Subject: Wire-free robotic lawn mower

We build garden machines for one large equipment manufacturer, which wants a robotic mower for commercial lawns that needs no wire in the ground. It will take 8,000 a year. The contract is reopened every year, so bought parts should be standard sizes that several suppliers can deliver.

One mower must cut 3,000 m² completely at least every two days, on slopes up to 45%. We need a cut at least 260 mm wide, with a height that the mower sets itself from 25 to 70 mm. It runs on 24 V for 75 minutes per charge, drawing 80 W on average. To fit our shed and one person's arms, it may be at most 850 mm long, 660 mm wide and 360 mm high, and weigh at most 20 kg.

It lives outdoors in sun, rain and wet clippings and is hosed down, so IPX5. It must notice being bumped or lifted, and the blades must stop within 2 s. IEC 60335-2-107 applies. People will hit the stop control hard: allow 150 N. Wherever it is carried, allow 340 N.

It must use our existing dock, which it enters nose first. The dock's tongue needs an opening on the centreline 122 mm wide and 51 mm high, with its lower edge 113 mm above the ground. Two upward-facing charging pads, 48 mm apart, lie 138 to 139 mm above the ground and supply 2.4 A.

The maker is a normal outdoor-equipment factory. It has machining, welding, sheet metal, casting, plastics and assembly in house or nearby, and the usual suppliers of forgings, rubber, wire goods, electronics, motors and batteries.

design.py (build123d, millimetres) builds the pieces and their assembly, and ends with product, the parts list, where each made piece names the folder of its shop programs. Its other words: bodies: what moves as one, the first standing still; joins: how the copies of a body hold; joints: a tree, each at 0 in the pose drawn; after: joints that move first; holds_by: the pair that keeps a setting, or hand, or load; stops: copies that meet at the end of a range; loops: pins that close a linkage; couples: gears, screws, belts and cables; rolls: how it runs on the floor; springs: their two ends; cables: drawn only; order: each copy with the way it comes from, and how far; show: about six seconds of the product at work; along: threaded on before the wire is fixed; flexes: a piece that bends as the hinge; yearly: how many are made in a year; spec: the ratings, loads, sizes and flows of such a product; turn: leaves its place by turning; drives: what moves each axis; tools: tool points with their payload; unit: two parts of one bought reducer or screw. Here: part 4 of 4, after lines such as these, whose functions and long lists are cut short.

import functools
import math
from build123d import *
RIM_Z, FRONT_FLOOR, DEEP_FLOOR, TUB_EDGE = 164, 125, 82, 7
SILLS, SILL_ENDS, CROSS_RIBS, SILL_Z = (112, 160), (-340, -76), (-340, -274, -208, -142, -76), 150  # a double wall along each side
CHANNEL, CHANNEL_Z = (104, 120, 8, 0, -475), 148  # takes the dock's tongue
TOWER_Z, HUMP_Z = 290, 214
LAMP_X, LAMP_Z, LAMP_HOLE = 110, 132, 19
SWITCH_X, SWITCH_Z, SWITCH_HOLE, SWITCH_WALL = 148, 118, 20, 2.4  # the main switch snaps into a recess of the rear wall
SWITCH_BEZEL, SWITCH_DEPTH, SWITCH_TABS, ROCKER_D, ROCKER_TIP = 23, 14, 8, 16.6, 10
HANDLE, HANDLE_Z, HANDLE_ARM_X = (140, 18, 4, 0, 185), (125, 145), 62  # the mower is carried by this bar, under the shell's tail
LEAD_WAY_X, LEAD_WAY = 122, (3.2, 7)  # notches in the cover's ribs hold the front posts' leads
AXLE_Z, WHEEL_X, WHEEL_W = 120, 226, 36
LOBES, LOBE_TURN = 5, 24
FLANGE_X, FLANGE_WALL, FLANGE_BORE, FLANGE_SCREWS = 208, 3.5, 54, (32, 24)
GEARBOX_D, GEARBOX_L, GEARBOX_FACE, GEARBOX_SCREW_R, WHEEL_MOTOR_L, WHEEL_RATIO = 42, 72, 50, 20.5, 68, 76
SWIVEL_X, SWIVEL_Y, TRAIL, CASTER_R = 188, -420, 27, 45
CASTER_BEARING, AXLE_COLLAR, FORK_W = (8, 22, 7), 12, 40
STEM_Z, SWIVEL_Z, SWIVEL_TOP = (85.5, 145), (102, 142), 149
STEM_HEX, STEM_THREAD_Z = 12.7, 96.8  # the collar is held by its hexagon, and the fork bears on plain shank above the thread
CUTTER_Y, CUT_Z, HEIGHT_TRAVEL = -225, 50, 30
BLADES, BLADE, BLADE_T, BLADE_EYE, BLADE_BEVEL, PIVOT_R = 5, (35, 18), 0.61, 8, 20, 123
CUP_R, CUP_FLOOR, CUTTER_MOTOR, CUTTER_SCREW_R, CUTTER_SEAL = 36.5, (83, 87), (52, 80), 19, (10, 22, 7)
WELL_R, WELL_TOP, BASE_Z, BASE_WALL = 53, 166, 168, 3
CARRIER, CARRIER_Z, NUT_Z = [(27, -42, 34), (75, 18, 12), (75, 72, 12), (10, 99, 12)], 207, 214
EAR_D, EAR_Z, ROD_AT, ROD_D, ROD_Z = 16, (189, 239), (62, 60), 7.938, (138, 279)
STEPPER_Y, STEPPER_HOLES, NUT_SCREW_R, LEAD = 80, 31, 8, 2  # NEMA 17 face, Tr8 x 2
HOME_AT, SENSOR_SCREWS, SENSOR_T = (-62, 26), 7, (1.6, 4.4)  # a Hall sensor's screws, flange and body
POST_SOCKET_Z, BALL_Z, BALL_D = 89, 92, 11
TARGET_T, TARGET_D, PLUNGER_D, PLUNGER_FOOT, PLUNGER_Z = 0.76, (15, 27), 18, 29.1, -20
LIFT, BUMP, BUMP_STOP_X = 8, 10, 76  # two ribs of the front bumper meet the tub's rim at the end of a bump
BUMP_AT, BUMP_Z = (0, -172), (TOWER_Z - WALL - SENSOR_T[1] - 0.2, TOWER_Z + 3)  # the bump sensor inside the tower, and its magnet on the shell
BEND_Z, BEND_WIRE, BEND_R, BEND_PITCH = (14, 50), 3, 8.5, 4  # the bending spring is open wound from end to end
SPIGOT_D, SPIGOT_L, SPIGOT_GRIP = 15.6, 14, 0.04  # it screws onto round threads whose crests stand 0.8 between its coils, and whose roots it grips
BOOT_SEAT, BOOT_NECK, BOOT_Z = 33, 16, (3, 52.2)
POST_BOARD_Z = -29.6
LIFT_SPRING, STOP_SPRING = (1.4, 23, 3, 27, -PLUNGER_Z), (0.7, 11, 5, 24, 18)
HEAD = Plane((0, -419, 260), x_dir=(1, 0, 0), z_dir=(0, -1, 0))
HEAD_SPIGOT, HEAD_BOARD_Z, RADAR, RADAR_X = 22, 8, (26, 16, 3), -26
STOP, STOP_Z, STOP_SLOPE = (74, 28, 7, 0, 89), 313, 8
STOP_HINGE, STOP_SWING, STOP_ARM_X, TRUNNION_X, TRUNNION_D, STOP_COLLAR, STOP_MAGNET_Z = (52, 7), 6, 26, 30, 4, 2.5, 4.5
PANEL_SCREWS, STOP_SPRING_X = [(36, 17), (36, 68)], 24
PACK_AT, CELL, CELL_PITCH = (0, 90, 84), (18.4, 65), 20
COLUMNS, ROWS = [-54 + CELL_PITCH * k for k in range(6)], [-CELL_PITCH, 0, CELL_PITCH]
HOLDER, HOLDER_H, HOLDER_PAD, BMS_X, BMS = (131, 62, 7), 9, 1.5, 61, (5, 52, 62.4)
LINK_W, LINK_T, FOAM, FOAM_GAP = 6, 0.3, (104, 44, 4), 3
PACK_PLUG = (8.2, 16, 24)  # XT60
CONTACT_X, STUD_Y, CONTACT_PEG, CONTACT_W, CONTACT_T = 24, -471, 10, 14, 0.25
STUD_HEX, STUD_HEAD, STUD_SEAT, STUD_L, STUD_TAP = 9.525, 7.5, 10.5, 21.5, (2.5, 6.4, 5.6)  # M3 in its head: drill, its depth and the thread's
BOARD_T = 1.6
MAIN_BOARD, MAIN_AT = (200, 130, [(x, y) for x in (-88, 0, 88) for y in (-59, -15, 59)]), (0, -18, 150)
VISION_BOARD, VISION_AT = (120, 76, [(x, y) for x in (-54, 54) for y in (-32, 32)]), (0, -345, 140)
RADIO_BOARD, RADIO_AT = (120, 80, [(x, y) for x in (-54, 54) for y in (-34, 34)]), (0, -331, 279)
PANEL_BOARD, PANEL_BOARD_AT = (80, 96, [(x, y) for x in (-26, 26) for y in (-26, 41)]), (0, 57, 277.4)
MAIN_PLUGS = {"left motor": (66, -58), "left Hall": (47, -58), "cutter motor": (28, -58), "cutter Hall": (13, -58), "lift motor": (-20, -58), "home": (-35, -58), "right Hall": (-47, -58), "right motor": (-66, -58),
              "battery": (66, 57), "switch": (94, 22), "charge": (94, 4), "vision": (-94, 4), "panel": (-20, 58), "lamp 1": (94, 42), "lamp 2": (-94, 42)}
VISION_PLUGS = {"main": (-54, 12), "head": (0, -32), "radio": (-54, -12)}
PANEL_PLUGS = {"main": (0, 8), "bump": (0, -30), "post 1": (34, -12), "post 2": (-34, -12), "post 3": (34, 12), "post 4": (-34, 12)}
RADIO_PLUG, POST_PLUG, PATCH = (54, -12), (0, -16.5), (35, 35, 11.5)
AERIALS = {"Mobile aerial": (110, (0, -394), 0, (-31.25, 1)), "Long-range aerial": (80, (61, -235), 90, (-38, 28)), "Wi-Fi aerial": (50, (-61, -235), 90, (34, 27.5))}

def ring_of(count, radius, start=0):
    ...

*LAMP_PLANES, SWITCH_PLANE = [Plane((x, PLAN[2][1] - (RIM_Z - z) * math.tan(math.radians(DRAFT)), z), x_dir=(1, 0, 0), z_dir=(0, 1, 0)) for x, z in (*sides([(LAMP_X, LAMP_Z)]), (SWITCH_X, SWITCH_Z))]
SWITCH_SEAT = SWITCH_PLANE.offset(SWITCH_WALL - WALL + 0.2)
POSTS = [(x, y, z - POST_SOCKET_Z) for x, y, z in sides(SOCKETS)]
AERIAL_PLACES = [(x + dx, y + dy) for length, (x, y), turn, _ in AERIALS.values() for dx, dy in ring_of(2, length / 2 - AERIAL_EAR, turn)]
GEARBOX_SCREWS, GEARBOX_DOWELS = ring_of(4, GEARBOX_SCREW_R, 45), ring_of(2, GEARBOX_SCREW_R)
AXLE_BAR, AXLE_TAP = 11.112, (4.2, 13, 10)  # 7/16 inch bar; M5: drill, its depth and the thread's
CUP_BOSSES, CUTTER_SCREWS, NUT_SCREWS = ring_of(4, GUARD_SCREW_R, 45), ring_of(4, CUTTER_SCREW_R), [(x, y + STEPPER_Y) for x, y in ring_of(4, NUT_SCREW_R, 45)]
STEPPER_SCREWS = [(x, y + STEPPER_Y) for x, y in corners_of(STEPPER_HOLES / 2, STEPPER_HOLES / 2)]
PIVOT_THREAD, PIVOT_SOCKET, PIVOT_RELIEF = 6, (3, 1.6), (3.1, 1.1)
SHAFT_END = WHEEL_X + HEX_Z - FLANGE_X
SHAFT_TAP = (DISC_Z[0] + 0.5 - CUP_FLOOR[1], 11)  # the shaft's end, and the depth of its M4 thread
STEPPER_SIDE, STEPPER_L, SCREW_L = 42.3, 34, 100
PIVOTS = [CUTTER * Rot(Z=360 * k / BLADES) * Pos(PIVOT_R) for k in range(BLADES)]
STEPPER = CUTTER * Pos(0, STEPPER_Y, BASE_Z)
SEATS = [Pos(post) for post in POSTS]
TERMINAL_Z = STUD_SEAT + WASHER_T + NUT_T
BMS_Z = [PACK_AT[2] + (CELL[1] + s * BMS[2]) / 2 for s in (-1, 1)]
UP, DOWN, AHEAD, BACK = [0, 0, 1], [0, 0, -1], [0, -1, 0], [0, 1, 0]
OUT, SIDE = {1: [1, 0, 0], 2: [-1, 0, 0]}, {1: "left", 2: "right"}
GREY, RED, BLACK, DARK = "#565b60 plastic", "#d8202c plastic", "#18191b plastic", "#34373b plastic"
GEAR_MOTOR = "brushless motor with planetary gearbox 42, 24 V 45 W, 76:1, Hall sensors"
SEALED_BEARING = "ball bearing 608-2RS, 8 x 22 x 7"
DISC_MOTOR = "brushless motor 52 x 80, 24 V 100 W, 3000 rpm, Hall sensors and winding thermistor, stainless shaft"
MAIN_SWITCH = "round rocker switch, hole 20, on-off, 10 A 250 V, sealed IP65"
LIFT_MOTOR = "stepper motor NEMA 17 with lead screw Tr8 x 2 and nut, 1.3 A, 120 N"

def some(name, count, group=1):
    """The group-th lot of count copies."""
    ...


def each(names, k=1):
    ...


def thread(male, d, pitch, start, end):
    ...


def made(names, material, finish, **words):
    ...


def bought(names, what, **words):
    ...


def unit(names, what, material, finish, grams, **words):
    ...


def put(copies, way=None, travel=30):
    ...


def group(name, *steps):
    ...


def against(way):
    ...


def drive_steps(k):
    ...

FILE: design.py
def caster_steps(k):
    out, inward, a, b = OUT[1], OUT[2], 2 * k - 1, 2 * k
    return [group(f"caster wheel {k}", put(f"Caster half-{b}"), put(each("Caster outer ring, Caster inner ring", b), out), put(f"Caster axle-{k}", out, 45),
                  put(each("Caster outer ring, Caster inner ring", a), out), put(f"Caster tyre-{k}", out, 40), put(f"Caster half-{a}", out, 40), put(some("Caster screw", 3, k), out)),
            group(f"caster {k}", put(f"Fork-{k}"), put(f"Stem-{k}", UP), put(f"Stem nut-{k}", DOWN, 70), put(f"@caster wheel {k}", DOWN, 70),
                  put(f"Axle screw-{a}", out), put(f"Axle screw-{b}", inward))]


def swivel_steps(k):
    return [put(each("Swivel outer ring, Swivel inner ring", 2 * k - 1), DOWN), put(each("Swivel outer ring, Swivel inner ring", 2 * k), UP),
            put(f"@caster {k}", DOWN, 60), put(f"Stem clip-{k}", UP), put(f"Swivel cap-{k}", UP)]


def post_steps(k):
    screwed = {"lead": BEND_PITCH, "at": list(POSTS[k - 1])}
    return [group(f"post {k}", put(f"Post cap-{k}"), put(f"Post ring-{k}", DOWN), put(f"Lift spring-{k}", DOWN), put(f"Plunger-{k}", DOWN, 60), put(f"Target-{k}", DOWN),
                  put(f"Bending spring-{k}", UP, SPIGOT_L + BEND_PITCH) | screwed, put(f"Ball top-{k}", UP, SPIGOT_L + BEND_PITCH) | screwed, put(f"Post bellows-{k}", UP, 100)),
            put(f"@post {k}", UP, 140), put(some("Post screw", 2, k), UP)]


def wheel_steps(k):
    out = OUT[k]
    return [group(f"wheel {k}", put(f"Wheel-{k}"), put(f"Tyre-{k}", out, 45), put(f"Wheel cover-{k}", out), put(some("Wheel cover screw", LOBES, k), against(out), 45)),
            put(f"@wheel {k}", out, 40), put(f"Wheel washer-{k}", out), put(f"Wheel screw-{k}", out, 40), put(f"Hub cap-{k}", out)]


def lifted(height):
    return {f"lift {k + 1}": height for k in range(len(POSTS))}


def cable(d, colour, *points):
    """A cable through points of the chassis, or of the body that a point names first."""
    places = [Vector(p[-3:]) for p in points]
    runs = [(b - a).normalized() for a, b in zip(places, places[1:])]
    ways = [(a + b).normalized() for a, b in zip(runs[:1] + runs, runs + runs[-1:])]
    return {"d": d, "finish": f"{colour} rubber", "through": [[p[0] if len(p) == 4 else "chassis", list(at), [round(c, 3) for c in way]] for p, at, way in zip(points, places, ways)]}


def plug_in(board, at, dx, dy, rise=14):
    """The arch by which a cable comes from (dx, dy) and goes down into a socket of a board."""
    x, y, z, r = board[0] + at[0], board[1] + at[1], board[2] + BOARD_T, math.hypot(dx, dy) / 2
    arch = [(x + dx * (1 + math.cos(a)) / 2, y + dy * (1 + math.cos(a)) / 2, z + rise + r * math.sin(a)) for a in (math.radians(30 * k) for k in range(1, 7))]
    return [*arch, (x, y, z)]


def to_main(name, dx, dy, rise=14):
    return plug_in(MAIN_AT, MAIN_PLUGS[name], dx, dy, rise)


def to_panel(name):
    """The last run of a lead, up the console to a socket under the panel board."""
    (x, y), (_, middle, z) = PANEL_PLUGS[name], PANEL_BOARD_AT
    return [(x, y + middle, z - drop) for drop in (11 if name == "main" else 36, 0)]


def coiled(x, y, z0, z1, start, points):
    """The slack of a lead, which hangs in a coil of eight points a turn."""
    return [(x + dx, y + dy, z0 + (z1 - z0) * k / (points - 1)) for k, (dx, dy) in enumerate((ring_of(8, 18, start) * 5)[:points])]


def side_cables(k, s):
    """The leads of one wheel motor, tail lamp and pair of post boards."""
    back, (fx, fy, fz), (rx, ry, rz) = FLANGE_X - GEARBOX_L - WHEEL_MOTOR_L, *((x, y + POST_PLUG[1], z + POST_BOARD_Z) for x, y, z in POSTS[k - 1::2])
    side = lambda *points: [(s * x, y, z) for x, y, z in points]
    notches = [(LEAD_WAY_X, y, RIM_Z + LEAD_WAY[1] - 1.9) for y in (*CROSS_RIBS[:4], -120)]
    return [cable(4, "black", *side((back, 6, 112), (56, 6, 112), (42, -6, 116), (42, -24, 128), (50, -44, 138), (60, -70, 139), (66, -92, 141), (66, -105, 154)), *to_main(f"{SIDE[k]} motor", 0, -30)),
            cable(3, "grey", *side((back, 6, 130), (50, 6, 130), (34, -8, 134), (32, -30, 141), (40, -60, 143), (47, -88, 143), (47, -99, 154)), *to_main(f"{SIDE[k]} Hall", 0, -24)),
            cable(2, "grey", *side((LAMP_X, LAMP_PLANES[0].origin.Y - 20, LAMP_Z + 0.3), (LAMP_X, 105, LAMP_Z + 1), (114, 62, 148)), *to_main(f"lamp {k}", s * 14, 10, 11)),
            cable(3, "grey", (fx, fy, fz), (fx, fy, fz - 5), *side((139, -391, 135), (136, -376, 134), (126, -367, 140), (120, -363, 153), (121, -355, 165), *notches,
                                                                 (112, -90, 172), (100, -66, 182), (92, -50, 199), (70, -20, 205), (46, 14, 205), (36, 38, 218)), *to_panel(f"post {k}")),
            cable(3, "grey", (rx, ry, rz), (rx, ry, rz - 6), *side((163, 43, 142), (150, 43, 144), (138, 43, 160), (118, 43, 171), (103, 44, 180), (96, 46, 196), (82, 50, 205), (56, 58, 205), (40, 67, 216)), *to_panel(f"post {k + 2}"))]


def charge_wire(s, colour):
    x, z = 99 + 2 * s, CHANNEL_Z + TERMINAL_Z + 2
    return cable(2.4, colour, (s * CONTACT_X, STUD_Y + 10, z), (s * CONTACT_X, STUD_Y + 28, z), (s * 16 + 22, -408 - 6 * s, 160), (78, -394 - 3 * s, 158), (x, -345, 152), (x, -116, 152), (x + 9, -80, 157), (x + 12, -44, 160),
                 *((px, py - 2 * s, pz) for px, py, pz in to_main("charge", 16, -8)))


def switch_wire(s):
    y = SWITCH_SEAT.origin.Y - SWITCH_DEPTH - SWITCH_TABS
    return cable(2, "red", (SWITCH_X, y, SWITCH_Z + 3.5 * s), (SWITCH_X, y - 10, SWITCH_Z + 1 + 3.5 * s), (140, 92, 130 + 2 * s), (128, 56, 146 + 2 * s), (118, 24, 157 + 2 * s),
                 *((px, py + 2 * s, pz) for px, py, pz in to_main("switch", 16, 8)))


def battery_wire(s, colour):
    x, y, pole = BMS_X, PACK_AT[1], 3.6 * s
    loop = [(66, 104, 195), (82, 111, 198), (96, 96, 197), (93, 74, 196), (78, 60, 192)]
    return cable(3.4, colour, (x, y + pole, PLUG_TOP), (x, y + pole, PLUG_TOP + 9), *((px, py, pz - 2 * s) for px, py, pz in loop), *((px + pole, py, pz) for px, py, pz in to_main("battery", 2, 22, 26)[2:]))


def aerial_lead(length, at, turn, socket):
    (x, y), (sx, sy), under = at, (RADIO_AT[0] - socket[0], RADIO_AT[1] + socket[1]), RADIO_AT[2] - BOARD_T
    return cable(1.2, "black", (x, y, BUMP_Z[0]), (x, y, under - 2), ((x + sx) / 2, (y + sy) / 2, under - 11), (sx, sy, under - 6), (sx, sy, under))


def pack_wire(d, colour, column, face, side, lane):
    """From the link over a column of cells, along one side of the pack's top (face 1) or bottom (face -1), to the protection board."""
    x, entry = COLUMNS[column], BMS_X + 1.5 * (lane - 1) * (d == 1)
    at = lambda x, out, rise: (x, PACK_AT[1] + side * out, PACK_AT[2] + (CELL[1] + face * CELL[1]) / 2 + face * rise)
    way, end = 29 - 2 * lane, 12.6 if d == 1 else 9.8
    run = [at(along, way, 1.9) for along in range(x + 10, COLUMNS[-1] + 1, 10)]
    return cable(d, colour, at(x, 22.5 + 2 * (d > 1), LINK_T + d / 2), *run, at(55, way - 3, 2.2), at(entry, 19, 2.8), at(entry, end + 2.5, 1.9), at(entry, end, (BMS[2] - CELL[1]) / 2))


MOTOR_TOP = CUP_FLOOR[1] + CUTTER_MOTOR[1]
PLUG_TOP = BMS_Z[1] + PACK_PLUG[2]
BEND_MIDDLE = sum(BEND_Z) / 2
BEND_ANGLE = round(math.degrees(math.asin(BUMP / (BALL_Z - BEND_MIDDLE))), 1)
NUMBERED_POSTS = list(enumerate(POSTS, 1))

product = {
    "name": "Wire-free robotic lawn mower",
    "yearly": 8000,
    "pieces": {
        **made("Shell, Front bumper, Rear bumper, Nose hood, Hub cap", "ASA", GREY),
        **made("Roof panel, Control frame, Wheel cover, Stop button", "ASA", RED),
        **made("Left insert, Right insert, Control panel", "ASA", BLACK),
        **made("Tub, Hatch, Guard", "PP-GF30", BLACK),
        **made("Cover", "PP-GF30", DARK),
        **made("Wheel", "PA6-GF30", "#45494e plastic"),
        **made("Front beam, Motor flange, Motor cup, Lift base, Lift bridge, Disc", "PA6-GF30", DARK),
        **made("Caster half, Plunger", "PA6", DARK),
        **made("Ball top, Post cap", "acetal (POM)", DARK),
        **made("Tyre, Caster tyre, Socket, Swivel cap", "TPU", "black rubber"),
        **made("Cutter bellows, Post bellows", "rubber EPDM", "black rubber"),
        **made("Main seal, Hatch seal, Keypad", "silicone", "grey rubber"),
        **made("Foam pad", "foam", "dark grey rubber"),
        **made("Sensor housing, Sensor face", "PC-ABS", "#26282b plastic"),
        **made("Light ring", "PC", "#55595e plastic"),
        **made("Light guide", "PC", "clear"),
        **made("Cell holder", "PC-ABS V0", BLACK),
        **made("Fork", "stainless steel 304", "black paint"),
        **made("Stem", "stainless steel 303", "stainless steel", threads=[thread(True, 8, 1.25, (0, 0, STEM_Z[0]), (0, 0, STEM_THREAD_Z))]),
        **made("Caster axle", "stainless steel 303", "stainless steel", threads=[thread(False, 5, 0.8, (0, 0, s * FORK_W / 2), (0, 0, s * (FORK_W / 2 - AXLE_TAP[2]))) for s in (1, -1)]),
        **made("Guide rod", "stainless steel 303", "stainless steel"),
        **made("Disc hub", "aluminium 6061-T6", "aluminium"),
        **made("Contact stud", "brass C360", "nickel", threads=[thread(True, 4, 0.7, (0, 0, STUD_L), (0, 0, STUD_SEAT - 1)), thread(False, 3, 0.5, (0, 0, 0), (0, 0, STUD_TAP[2]))]),
        **made("Blade", "stainless steel 420", "stainless steel"),
        **made("Blade screw", "stainless steel 304", "stainless steel", threads=[thread(True, 4, 0.7, (0, 0, PIVOT_THREAD), (0, 0, PIVOT_RELIEF[1]))]),
        **made("Target", "aluminium 5052-H32", "aluminium"),
        **made("Heat sink", "aluminium 6063-T6", "aluminium"),
        **made("Charging contact", "phosphor bronze", "nickel", flexible=True),
        **made("Cell link, End link", "nickel silver", "nickel"),
        **made("Lift spring, Bending spring, Stop spring", "stainless steel 304", "stainless steel"),
        **made("Main board, Vision board, Radio board, Panel board, Post board, Head board", "FR4", "green plastic"),
        **bought("Cover screw, Flange screw, Beam screw, Base screw, Hatch screw, Bumper screw", "TAPPING 4.2x16"),
        **bought("Caster screw, Guard screw, Control panel screw, Post screw", "TAPPING 3.5x13"),
        **bought("Wheel cover screw, Main board screw, Vision board screw, Post board screw, Head screw, Trim screw", "TAPPING 3.5x9.5"),
        **bought("Nut screw, Radio board screw, Panel board screw", "TAPPING 2.9x9.5"),
        **bought("Home screw, Bump sensor screw, Aerial screw, Head board screw", "TAPPING 2.2x6.5"),
        **bought("Contact screw", "ISO7380 M3x5"),
        **bought("Lift motor screw", "ISO7380 M3x6"),
        **bought("Disc screw", "ISO7380 M4x8"),
        **bought("Gearbox screw, Rod screw, Cutter motor screw, Hub screw", "ISO7380 M4x10"),
        **bought("Axle screw", "ISO7380 M5x10"),
        **bought("Wheel screw", "ISO7380 M6x16"),
        **bought("Gearbox dowel", "ISO2338 4x12"),
        **bought("Inner nut", "ISO4032 M4"),
        **bought("Stud nut", "ISO10511 M4"),
        **bought("Stem nut", "ISO7040 M8"),
        **bought("Stud washer, Gearbox washer, Cutter motor washer", "ISO7089 M4"),
        **bought("Wheel washer", "ISO7089 M6"),
        **bought("Pivot insert", "INSERT M4x6"),
        **bought("Axle inner ring, Axle outer ring", "BEARING 6802"),
        **bought("Flange ring", "ORING 56x2"),
        **bought("Stud ring, Gearbox ring, Cutter motor ring", "ORING 5x1"),
        **bought("Head ring", "ORING 22x2"),
        **bought("Post ring", "ORING 29.5x1.5"),
        **bought("Home magnet, Stop magnet, Bump magnet", "MAGNET 10x3"),
        **unit("Cell", "lithium-ion cell 18650 in a nickel-plated steel can, 3.6 V 2 Ah", "steel DC01", "#2f7fc0 plastic", 47),
        **unit("Swivel inner ring, Caster inner ring", SEALED_BEARING, "bearing steel 100Cr6", "steel", 4),
        **unit("Swivel outer ring, Caster outer ring", SEALED_BEARING, "bearing steel 100Cr6", "steel", 8),
        **unit("Axle seal", "rotary shaft seal 15 x 26 x 7, type A, nbr", "rubber NBR", "black rubber", 5.5),
        **unit("Cutter seal", "rotary shaft seal 10 x 22 x 7, type AS, nbr", "rubber NBR", "black rubber", 4.6),
        **unit("Hub key", "parallel key DIN6885 A 2 x 2 x 10, steel C45", "steel C45", "bright steel", 0.3),
        **unit("Hub washer", "large or penny washer ISO7093 M4, 12 x 1, zinc steel", "mild steel", "zinc steel", 0.77),
        **unit("Main switch", MAIN_SWITCH, "PA6", BLACK, 4.1),
        **unit("Switch rocker", MAIN_SWITCH, "PC", BLACK, 1.6),
        **unit("Guide bush", "flanged plain bush 8 x 10 x 10, flange 15, plastic", "PA6", "#d9c98a plastic", 0.55),
        **unit("Stem clip", "external circlip 8 x 0.8, DIN 471", "spring steel", "blackened steel", 0.16, flexible=True),
        **unit("Ring terminal", "ring terminal M4, blue", "copper", "tin", 0.9),
        **unit("Vent", "membrane vent 12 mm in a rubber collar, IP67", "silicone", "grey rubber", 2),
        **unit("Tail lamp", "LED marker lamp 19 mm in a rubber grommet, 24 V 0.5 W, red", "rubber EPDM", RED, 9),
        **unit("Gearbox", GEAR_MOTOR, "steel C45", "steel", 380, threads=[thread(False, 4, 0.7, (x, y, 0), (x, y, -8)) for x, y in GEARBOX_SCREWS]),
        **unit("Gearbox output", GEAR_MOTOR, "case-hardening steel 16MnCr5", "steel", 230, threads=[thread(False, 6, 1, (0, 0, SHAFT_END), (0, 0, SHAFT_END - 14))]),
        **unit("Wheel stator", GEAR_MOTOR, "laminated steel", "black paint", 350),
        **unit("Wheel rotor", GEAR_MOTOR, "steel C45", "steel", 110),
        **unit("Cutter stator", DISC_MOTOR, "laminated steel", "black paint", 620, threads=[thread(False, 4, 0.7, (x, y, 0), (x, y, 8)) for x, y in CUTTER_SCREWS]),
        **unit("Cutter rotor", DISC_MOTOR, "stainless steel 420", "steel", 230, threads=[thread(False, 4, 0.7, (0, 0, SHAFT_TAP[0]), (0, 0, sum(SHAFT_TAP)))]),
        **unit("Lift motor", LIFT_MOTOR, "laminated steel", "black paint", 214, threads=[thread(False, 3, 0.5, (x, y - STEPPER_Y, 0), (x, y - STEPPER_Y, -4.5)) for x, y in STEPPER_SCREWS]),
        **unit("Lead screw", LIFT_MOTOR, "stainless steel 304", "rolled steel", 35, threads=[thread(True, 8, LEAD, (0, 0, 3), (0, 0, SCREW_L))]),
        **unit("Lead nut", LIFT_MOTOR, "brass", "brass", 14, threads=[thread(False, 8, LEAD, (0, 0, -1.5), (0, 0, 13.5))]),
        **unit("Home switch", "flanged Hall switch, 3.3 V, with lead", "PBT-GF30", BLACK, 3),
        **unit("Bump sensor", "flanged three-axis Hall sensor, I2C, 3.3 V, 80 mT, with lead", "PBT-GF30", BLACK, 3),
        **unit("Battery plug", "connector pair XT60, 30 A", "PA6", "#e0b520 plastic", 7),
        **unit("Protection board", "battery protection board 6S 24 V 25 A with balancing and thermistor", "FR4", "green plastic", 24),
        **unit("Vision module", "processor module 50 x 40, 5 V 4 W", "FR4", "steel", 18),
        **unit("Motion sensor", "six-axis motion sensor chip 3 x 2.5, 3.3 V, SPI", "FR4", BLACK, 0.02),
        **unit("Patch antenna", "active stacked GNSS patch antenna L1/L2, 35 x 35 x 11.5, 28 dB with filters, 3.3 V", "ceramic", "#d8c8a8 plastic", 38),
        **unit("Mobile aerial", "printed aerial 110 x 15, 700 to 2700 MHz, with U.FL lead", "FR4", BLACK, 5),
        **unit("Long-range aerial", "printed aerial 80 x 15, 868 MHz, with U.FL lead", "FR4", BLACK, 4),
        **unit("Wi-Fi aerial", "printed aerial 50 x 15, 2.4 GHz, with U.FL lead", "FR4", BLACK, 2.5),
        **unit("Camera", "wide-angle camera module 8.5 x 8.5, 3.3 V 0.3 W", "PC", BLACK, 1),
        **unit("Radar", "60 GHz radar module 26 x 16, 3.3 V 0.5 W", "FR4", "green plastic", 3),
        **unit("Camera window", "optical window 13 x 1", "glass", "clear", 0.3),
    },
    "bodies": {
        "chassis": ["Tub-1"],
        **{f"{SIDE[k]} wheel": each("Wheel, Tyre, Wheel cover, Wheel washer, Wheel screw, Hub cap, Gearbox output, Axle inner ring", k) + some("Wheel cover screw", LOBES, k) for k in SIDE},
        **{f"{SIDE[k]} rotor": [f"Wheel rotor-{k}"] for k in SIDE},
        **{f"{SIDE[k]} fork": each("Fork, Stem, Stem nut, Stem clip, Caster axle", k) + [c for name in ("Axle screw", "Caster inner ring", "Swivel inner ring") for c in some(name, 2, k)] for k in SIDE},
        **{f"{SIDE[k]} caster": [f"Caster tyre-{k}", *some("Caster half", 2, k), *some("Caster outer ring", 2, k), *some("Caster screw", 3, k)] for k in SIDE},
        "carrier": each("Motor cup, Lead nut, Home magnet, Cutter stator, Cutter seal, Guard") + [c for name in ("Guide bush", "Nut screw", "Cutter motor ring", "Cutter motor washer", "Cutter motor screw", "Guard screw") for c in some(name, 4)],
        "lead screw": ["Lead screw-1"],
        "disc": each("Disc, Disc hub, Hub key, Hub washer, Hub screw, Cutter rotor") + some("Disc screw", 3) + some("Pivot insert", BLADES) + some("Blade screw", BLADES),
        **{f"blade {k + 1}": [f"Blade-{k + 1}"] for k in range(BLADES)},
        "stop button": each("Stop button, Stop magnet"),
        "rocker": ["Switch rocker-1"],
        **{f"plunger {k}": each("Plunger, Target", k) for k, _ in NUMBERED_POSTS},
        **{f"ball top {k}": each("Ball top, Bending spring", k) for k, _ in NUMBERED_POSTS},
        "shell": each("Shell, Front bumper, Rear bumper, Roof panel, Nose hood, Control frame, Left insert, Right insert, Bump magnet") + some("Socket", 4) + some("Trim screw", 14) + some("Bumper screw", 10),
    },
    "joins": [
        ["Foam pad-1", "Cell holder-1", "glue"], ["Foam pad-2", "Cell holder-2", "glue"], ["Vent-1", "Cover-1", "snap"], ["Main switch-1", "Tub-1", "snap"], ["Left insert-1", "Shell-1", "glue"], ["Right insert-1", "Shell-1", "glue"],
        ["Home magnet-1", "Motor cup-1", "glue"], ["Stop magnet-1", "Stop button-1", "glue"], ["Bump magnet-1", "Roof panel-1", "glue"], ["Cutter seal-1", "Motor cup-1", "press"],
        ["Vision module-1", "Vision board-1", "solder"], ["Motion sensor-1", "Main board-1", "solder"], ["Heat sink-1", "Vision module-1", "glue"], ["Patch antenna-1", "Radio board-1", "solder"],
        ["Camera-1", "Head board-1", "solder"], ["Radar-1", "Head board-1", "solder"], ["Battery plug-1", "Protection board-1", "solder"],
        ["Light ring-1", "Sensor housing-1", "glue"], ["Sensor face-1", "Light ring-1", "glue"], ["Camera window-1", "Sensor face-1", "glue"],
        *[[f"{a}-{k}", f"{b}-{k}", how] for k in SIDE for a, b, how in (
            ("Tyre", "Wheel", "overmould"), ("Hub cap", "Wheel cover", "snap"), ("Axle seal", "Motor flange", "press"), ("Axle outer ring", "Motor flange", "press"), ("Axle inner ring", "Gearbox output", "press"))],
        *[[f"{a}-{k}", b, how] for k in SIDE for a, b, how in (("Tail lamp", "Tub-1", "snap"), ("Swivel cap", "Front beam-1", "press"))],
        *[[c, f"Caster tyre-{k}", "press"] for k in SIDE for c in some("Caster half", 2, k)],
        *[[c, f"{shaft}-{k}", "press"] for k in SIDE for ring, shaft in (("Caster inner ring", "Caster axle"), ("Swivel inner ring", "Stem")) for c in some(ring, 2, k)],
        *[[f"{a}-{k + 1}", b.format(k + 1), "press"] for k in range(4) for a, b in (("Swivel outer ring", "Front beam-1"), ("Caster outer ring", "Caster half-{}"))],
        *[[c, f"Gearbox-{k}", "press"] for k in SIDE for c in some("Gearbox dowel", 2, k)],
        *[[c, "Motor cup-1", "glue"] for c in some("Guide bush", 4)],
        *[[c, "Disc-1", "press"] for c in some("Pivot insert", BLADES)],
        # Each bending spring is screwed three and a half turns onto the round threads of plunger and ball top, and its grip on their roots keeps it from unscrewing.
        *[[f"{a}-{k}", b.format(k), how] for k, _ in NUMBERED_POSTS for a, b, how in (
            ("Target", "Plunger-{}", "glue"), ("Bending spring", "Plunger-{}", "press"), ("Bending spring", "Ball top-{}", "press"), ("Post bellows", "Post cap-{}", "press"), ("Socket", "Shell-1", "snap"))],
        # The links are spot-welded to the cells.
        *[[f"Cell link-{k}", c, "weld"] for k in range(1, len(COLUMNS)) for column in (k, k + 1) for c in some("Cell", len(ROWS), column)],
        *[[f"End link-{k}", c, "weld"] for k, column in ((1, 1), (2, len(COLUMNS))) for c in some("Cell", len(ROWS), column)],
    ],
    "joints": [
        *[joint for k, x in ((1, 1), (2, -1)) for joint in (
            {"name": f"{SIDE[k]} wheel", "type": "hinge", "on": "chassis", "moves": f"{SIDE[k]} wheel", "at": [x * FLANGE_X, 0, AXLE_Z], "axis": OUT[1]},
            {"name": f"{SIDE[k]} rotor", "type": "hinge", "on": "chassis", "moves": f"{SIDE[k]} rotor", "at": [x * (FLANGE_X - GEARBOX_L), 0, AXLE_Z], "axis": OUT[1]},
            {"name": f"{SIDE[k]} swivel", "type": "hinge", "on": "chassis", "moves": f"{SIDE[k]} fork", "at": [x * SWIVEL_X, SWIVEL_Y, SWIVEL_Z[0]], "axis": UP},
            {"name": f"{SIDE[k]} caster", "type": "hinge", "on": f"{SIDE[k]} fork", "moves": f"{SIDE[k]} caster", "at": [x * SWIVEL_X, SWIVEL_Y - TRAIL, CASTER_R], "axis": OUT[1]})],
        {"name": "cutting height", "type": "slide", "on": "chassis", "moves": "carrier", "at": [ROD_AT[0], CUTTER_Y + ROD_AT[1], CARRIER_Z], "axis": UP, "range": [-HEIGHT_TRAVEL, HEIGHT_TRAVEL]},
        {"name": "lead screw", "type": "hinge", "on": "chassis", "moves": "lead screw", "at": list(STEPPER.position), "axis": UP},
        {"name": "disc", "type": "hinge", "on": "carrier", "moves": "disc", "at": [0, CUTTER_Y, CUP_FLOOR[1]], "axis": UP},
        *[{"name": f"blade {k}", "type": "hinge", "on": "disc", "moves": f"blade {k}", "at": list((pivot * Pos(Z=CUT_Z)).position), "axis": UP} for k, pivot in enumerate(PIVOTS, 1)],
        {"name": "stop button", "type": "hinge", "on": "chassis", "moves": "stop button", "at": [0, STOP_HINGE[0], TOWER_Z + STOP_HINGE[1]], "axis": OUT[2], "range": [0, STOP_SWING]},
        {"name": "main switch", "type": "hinge", "on": "chassis", "moves": "rocker", "at": list(SWITCH_SEAT.origin), "axis": OUT[2], "range": [0, 2 * ROCKER_TIP], "holds_by": each("Main switch, Switch rocker")},
        *[joint for k, (x, y, z) in NUMBERED_POSTS for joint in (
            {"name": f"lift {k}", "type": "slide", "on": "chassis", "moves": f"plunger {k}", "at": [x, y, z], "axis": UP, "range": [0, LIFT]},
            # The spring bends along its length, and as far sideways as fore and aft
            {"name": f"bump {k}", "type": "hinge", "on": f"plunger {k}", "moves": f"ball top {k}", "at": [x, y, z + BEND_MIDDLE], "axis": OUT[2], "range": [-BEND_ANGLE, BEND_ANGLE],
             "flexes": f"Bending spring-{k}", "after": lifted(0)})],
        {"name": "shell", "type": "ball", "on": "ball top 1", "moves": "shell", "at": list((SEATS[0] * Pos(Z=BALL_Z)).position), "axis": UP, "range": {"tilt": [-1, 1], "lean": [-BEND_ANGLE, BEND_ANGLE], "turn": [-1, 1]}},
    ],
    "loops": [{"between": ["shell", f"ball top {k}"], "type": "ball", "at": [x, y, z + BALL_Z], "axis": UP} for k, (x, y, z) in NUMBERED_POSTS[1:]],
    "stops": [
        {"joint": "cutting height", "at": -HEIGHT_TRAVEL, "between": ["Guide bush-1", "Lift base-1"]}, {"joint": "cutting height", "at": HEIGHT_TRAVEL, "between": ["Guide bush-2", "Lift bridge-1"]},
        {"joint": "stop button", "at": 0, "between": ["Stop button-1", "Control panel-1"]}, {"joint": "stop button", "at": STOP_SWING, "between": ["Stop button-1", "Cover-1"]},
        {"joint": "bump 1", "at": BEND_ANGLE, "between": ["Front bumper-1", "Tub-1"]}, {"joint": "bump 1", "at": -BEND_ANGLE, "between": ["Rear bumper-1", "Cover-1"]},
        *[{"joint": f"lift {k}", "at": at, "between": pair} for k, _ in NUMBERED_POSTS for at, pair in ((0, [f"Target-{k}", "Cover-1"]), (LIFT, each("Plunger, Post cap", k)))],
    ],
    "couples": [
        *[{"follows": f"{SIDE[k]} rotor", "drive": f"{SIDE[k]} wheel", "ratio": WHEEL_RATIO, "between": each("Wheel rotor, Gearbox output", k), "unit": True} for k in SIDE],
        {"follows": "lead screw", "drive": "cutting height", "ratio": -360 / LEAD, "between": ["Lead screw-1", "Lead nut-1"], "unit": True},
    ],
    "springs": [
        {"copy": "Cutter bellows-1", "from": ["chassis", [0, CUTTER_Y, WELL_TOP]], "to": ["carrier", [0, CUTTER_Y, CUP_FLOOR[0]]]},
        *[{"copy": f"Stop spring-{k}", "from": ["chassis", [x, STOP[4], TOWER_Z]], "to": ["stop button", [x, STOP[4], TOWER_Z + STOP_SPRING[4]]]} for k, x in ((1, STOP_SPRING_X), (2, -STOP_SPRING_X))],
        *[spring for k, (x, y, z) in NUMBERED_POSTS for spring in (
            {"copy": f"Lift spring-{k}", "from": ["chassis", [x, y, z]], "to": [f"plunger {k}", [x, y, z + PLUNGER_Z]]},
            {"copy": f"Bending spring-{k}", "from": [f"plunger {k}", [x, y, z + BEND_Z[0]]], "to": [f"ball top {k}", [x, y, z + BEND_Z[1]]]},
            {"copy": f"Post bellows-{k}", "from": ["chassis", [x, y, z + BOOT_Z[0]]], "to": [f"ball top {k}", [x, y, z + BOOT_Z[1]]]})],
    ],
    "rolls": {"along": AHEAD, "wheels": [[f"{SIDE[k]} {joint}", f"{tyre}-{k}"] for joint, tyre in (("wheel", "Tyre"), ("caster", "Caster tyre")) for k in SIDE]},
    "drives": [
        *[{"joint": f"{SIDE[k]} wheel", "by": each("Wheel stator, Wheel rotor", k), "rated": 7, "peak": 15, "speed": 248} for k in SIDE],
        {"joint": "disc", "by": ["Cutter stator-1", "Cutter rotor-1"], "rated": 0.32, "peak": 0.55, "speed": 18000},
        {"joint": "cutting height", "by": ["Lift motor-1", "Lead screw-1"], "rated": 100, "peak": 120, "speed": 4},
    ],
    "tools": [{"on": "Disc-1", "at": [0, CUTTER_Y, CUT_Z], "payload_kg": 0}],

    # Rails. 24 V (21.6 nominal, 25.2 full): 3.5 A in use, 11.3 A with every motor at its rating and 20 A with all at their peak. It comes from the pack through its 25 A protection board,
    #   two 30 A plugs, 2.5 mm2 wires and the main board's 25 A fuse. 24 V drives: the same, behind the 30 A stop relay, which closes once a resistor has charged the rail.
    #   24 V control, 0.7 A: behind a 5 A fuse and the main switch, by the two thin red wires. It feeds the relay's coil and every lower rail, so that with the switch off nothing moves or draws on the pack.
    #   12 V, 0.1 A: the gate drivers' converter. 5 V, 2 A and 2.6 A in the modem's bursts: the main board's converter. 3.3 V and the modem's 3.8 V: regulators on the boards that need them.
    #   Charge, 2.4 A: the two contacts, by the red and black wires, a diode and the 5 A fuse, on the pack's side of the main switch. Five white taps let the protection board watch and balance each cell group.
    # Wheel motors (2.2 A, 4.8 A peak) and cutter motor (4.9 A, 8.4 A peak): a three-phase bridge each, with gate drivers and an amplified shunt, by the black leads.
    #   The disc is braked at its peak current in 1.5 s, and a chopper leads its energy into a resistor. The controller eases the cutter off as its thermistor passes 100 C.
    #   Lift motor (1.3 A): the stepper driver, set up over SPI, by the blue lead. Hall sensors, thermistor and home switch: the main controller, by the grey leads.
    # Stop: two Hall sensors under the button's magnet hold one line of the panel lead high and another low while it rests. The relay's coil needs both, so a press, a lost magnet
    #   or any broken core drops it. The controller compares the lines, reads the drives' rail for a welded contact, and latches the stop until a key is pressed.
    # Lift: each post board's inductive switch holds its line low while the target is seated; a line that rises drops the relay too, and so does the controller when the motion sensor feels a lift by the handle. Bump: the three-axis sensor tells which way the shell has moved.
    #   Both go to the panel board, by grey leads of three and four cores that stay in the cover. Keys, five lights and the buzzer are on that board, and are served over I2C.
    # Tail lamps: a transistor on the main board. Camera, radar and light ring: the head board, by the head lead to the vision board, which also serves the radio board and its three aerials.
    # The battery wires' loop lets the pack out through the hatch to be unplugged. Three leads join cover and tub; their coils let the cover lie beside the tub while they are plugged.
    "cables": [
        battery_wire(1, "red"), battery_wire(-1, "black"), switch_wire(1), switch_wire(-1), pack_wire(3, "red", 0, 1, 1, 0), pack_wire(3, "black", 5, 1, -1, 0),
        *[pack_wire(1, "white", *way) for way in ((2, 1, 1, 2), (4, 1, -1, 2), (1, -1, 1, 0), (3, -1, 1, 2), (5, -1, -1, 1))],
        charge_wire(1, "red"), charge_wire(-1, "black"), *side_cables(1, 1), *side_cables(2, -1), *[aerial_lead(*aerial) for aerial in AERIALS.values()],
        *[cable(d, colour, ("carrier", x, CUTTER_Y - 12, MOTOR_TOP), ("carrier", x, CUTTER_Y - 12, 226), ("carrier", x + 2, CUTTER_Y - 28, 246), (x + 40, -304 - d, 190), (x + 48, -304 - d, 174), (78 + d * 3, -290 - d, 156),
                (80 + d * 3, -255, 148), (80 + d * 3, -152, 148), *run, *to_main(plug, 4, -32))
          for d, colour, x, plug, run in ((4.5, "black", 6, "cutter motor", [(84, -124, 141), (60, -115, 137), (42, -112, 142), (33, -108, 157)]),
                                          (3, "grey", -4, "cutter Hall", [(78, -131, 141), (50, -123, 137), (26, -117, 141), (17, -109, 156)]))],
        cable(4, "blue", (0, CUTTER_Y + STEPPER_Y + 15.2, 139.5), (0, -118, 139.5), (-8, -106, 144), (-18, -100, 156), *to_main("lift motor", 0, -24)),
        cable(1.6, "grey", (HOME_AT[0], CUTTER_Y + HOME_AT[1] + 4.5, 173), (HOME_AT[0], -189, 173), (-49, -176, 173), (-47, -160, 173), (-52, -147, 173), (-53, -137, 177), (-52, -126, 179), (-41, -104, 177), *to_main("home", 0, -20)[2:]),
        cable(2, "grey", (0, BUMP_AT[1] + 4.5, BUMP_Z[0] + 2), (0, -156, BUMP_Z[0] + 1), (-18, -140, 272), (-44, -124, 250), (-48, -117, 218), (-44, -104, 205), (-24, -60, 205), (-6, 6, 205), (0, 24, 220), *to_panel("bump")),
        cable(4, "grey", *to_panel("main")[::-1], *coiled(0, 83, 252, 196, -45, 30), (-19, 62, 191), *to_main("panel", 0, 26, 18)[3:]),
        cable(4, "blue", *plug_in(VISION_AT, VISION_PLUGS["main"], -24, 14)[::-1], (-88, -290, 150), (-98, -220, 150), (-104, -110, 154), (-112, -70, 158), (-118, -42, 159), *to_main("vision", -22, -10, 11)),
        cable(4, "blue", (0, HEAD.origin.Y - HEAD_BOARD_Z, 260), (0, -404, 260), *coiled(-18, -386, 257, 188, 0, 32), (0, -383, 178), (0, -377, 162), (0, -377, VISION_AT[2] + BOARD_T)),
        cable(4, "blue", (-54, -343, RADIO_AT[2] - BOARD_T), (-54, -343, 266), *coiled(-54, -325, 252, 190, -45, 30), (-68, -346, 184), (-57, -356, 173), (-54, -357, 158), (-54, -357, VISION_AT[2] + BOARD_T)),
    ],
    "order": [
        put("Tub-1"), *[put(some(name, 2), DOWN, 80) for name in ("Stud ring", "Contact stud", "Charging contact", "Contact screw")],
        *[put(some(name, 2), UP) for name in ("Stud washer", "Inner nut", "Ring terminal", "Stud nut")],
        put(some("Tail lamp", 2), BACK, 40), put(each("Main switch, Switch rocker"), BACK, 40), *drive_steps(1), *drive_steps(2), *caster_steps(1), *caster_steps(2),
        group("beam", put("Front beam-1"), *swivel_steps(1), *swivel_steps(2)), put("@beam", DOWN, 70), put(some("Beam screw", 6), DOWN, 40),
        group("carrier", put("Motor cup-1"), put(["Guide bush-1", "Guide bush-3", "Home magnet-1"], DOWN), put(["Guide bush-2", "Guide bush-4"], UP),
              put(some("Cutter motor ring", 4), UP, 160), put(["Cutter stator-1", "Cutter rotor-1"], UP, 190), put(some("Cutter motor washer", 4), DOWN), put(some("Cutter motor screw", 4), DOWN), put("Cutter seal-1", DOWN, 35)),
        group("cutter", put("Lift base-1"), put(["Lift motor-1", "Lead screw-1"], DOWN, 120), put(some("Lift motor screw", 4), UP), put("Home switch-1", UP), put(some("Home screw", 2), UP),
              put(some("Guide rod", 2), UP), put(["Rod screw-1", "Rod screw-3"], DOWN), put("@carrier", UP, 230), put("Lead nut-1", UP, 70), put(some("Nut screw", 4), UP, 70),
              put("Lift bridge-1", UP), put(["Rod screw-2", "Rod screw-4"], UP)),
        put("Cutter bellows-1", UP, 100), put("@cutter", UP, 120), put(some("Base screw", 6), UP, 40),
        put("Hub key-1", OUT[1]), put("Disc hub-1", DOWN), put("Hub washer-1", DOWN), put("Hub screw-1", DOWN), put("Guard-1", DOWN, 50), put(some("Guard screw", 4), DOWN, 50),
        group("disc", put("Disc-1"), put(some("Pivot insert", BLADES), DOWN), put(some("Blade", BLADES), DOWN), put(some("Blade screw", BLADES), DOWN)), put("@disc", DOWN, 40), put(some("Disc screw", 3), DOWN),
        group("vision", put("Vision board-1"), put("Vision module-1", UP), put("Heat sink-1", UP)), put("@vision", UP, 60), put(some("Vision board screw", 4), UP, 40),
        group("main board", put("Main board-1"), put("Motion sensor-1", UP)), put("@main board", UP, 40), put(some("Main board screw", len(MAIN_BOARD[2])), UP),
        group("face", put("Sensor face-1"), put("Camera window-1", BACK)),
        group("head board", put("Head board-1"), put(["Camera-1", "Radar-1"], AHEAD)),
        group("head", put("Sensor housing-1"), put("@head board", AHEAD), put(some("Head board screw", 2), AHEAD), put("Light ring-1", AHEAD), put("@face", AHEAD), put("Head ring-1", BACK)),
        group("button", put("Stop button-1"), put("Stop magnet-1", DOWN)), group("radio", put("Radio board-1"), put("Patch antenna-1", UP)),
        group("cover", put("Cover-1"), put("Vent-1", UP), put(["Keypad-1", *some("Stop spring", 2)], UP), put("Light guide-1", UP), put("@button", UP), put("Control panel-1", UP, 40), put(some("Control panel screw", 4), DOWN, 160),
              put("Panel board-1", DOWN, 140), put(some("Panel board screw", 4), DOWN, 140), put("@radio", DOWN, 140), put(some("Radio board screw", 4), DOWN, 140),
              put([f"{name}-1" for name in AERIALS], DOWN, 140), put(some("Aerial screw", len(AERIAL_PLACES)), DOWN, 140),
              put("Bump sensor-1", DOWN, 140), put(some("Bump sensor screw", 2), DOWN, 140), put(some("Post board", 4), DOWN), put(some("Post board screw", 8), DOWN), put("@head", AHEAD), put(some("Head screw", 2), AHEAD, 40)),
        group("battery", put("Cell holder-1"), put([*some("Cell", 18), "Protection board-1"], UP), put("Cell holder-2", UP), put("Battery plug-1", UP),
              put(["Cell link-2", "Cell link-4", *some("End link", 2)], UP), put(["Cell link-1", "Cell link-3", "Cell link-5"], DOWN), put("Foam pad-1", DOWN), put("Foam pad-2", UP)),
        group("hatch", put("Hatch-1"), put("Hatch seal-1", UP)),
        put("@battery", DOWN, 100), put("@hatch", DOWN), put(some("Hatch screw", 8), DOWN),
        put("Main seal-1", UP, 140), put("@cover", UP, 150), put(some("Cover screw", 18), UP),
        *[step for k, _ in NUMBERED_POSTS for step in post_steps(k)], *wheel_steps(1), *wheel_steps(2),
        group("roof", put("Roof panel-1"), put("Bump magnet-1", DOWN, 90)),
        group("shell", put("Shell-1"), put(some("Socket", 4), DOWN, 60), put("Left insert-1", UP, 120), put("Right insert-1", UP, 120), put("@roof", UP, 140), put("Control frame-1", UP, 140), put("Nose hood-1", UP, 140),
              put(some("Trim screw", 14), DOWN, 60), put("Front bumper-1", AHEAD, 120), put("Rear bumper-1", BACK, 220), put(some("Bumper screw", 10), DOWN, 60)),
        {"put": ["@shell"], "path": [[0, 0, 17], [0, -8, 0], [0, 0, 280]]},
    ],
    "show": [
        {"move": {"roll": -200}, "seconds": 1.2},
        {"move": {"left swivel": 180, "right swivel": 180, "cutting height": -25}, "seconds": 1.2},
        {"light": True, "seconds": 0.3},
        {"move": {"roll": 400, "disc": 2160}, "seconds": 2, "steady": True},
        {"move": {"bump 1": 9, **lifted(0)}, "seconds": 0.3},
        {"move": {"bump 1": 0, **lifted(0), "cutting height": HEIGHT_TRAVEL, "roll": 250}, "seconds": 1},
        {"move": {"bump 1": 0, **lifted(LIFT)}, "seconds": 0.4},
        {"move": {"bump 1": 0, **lifted(0)}, "seconds": 0.3},
        {"move": {"stop button": STOP_SWING}, "seconds": 0.3},
    ],
    "spec": {"grams": 17400, "volts": 24, "watts": 80, "ip": 5, "run_hours": 1.25,  # IPX5
             "loads": [{"joint": "left wheel", "newton_metres": 15}, {"on": "Stop button-1", "newtons": 150, "way": DOWN},
                       {"on": "Tub-1", "newtons": 340, "way": UP, "at": [0, HANDLE[4], HANDLE_Z[0]]}]},
}
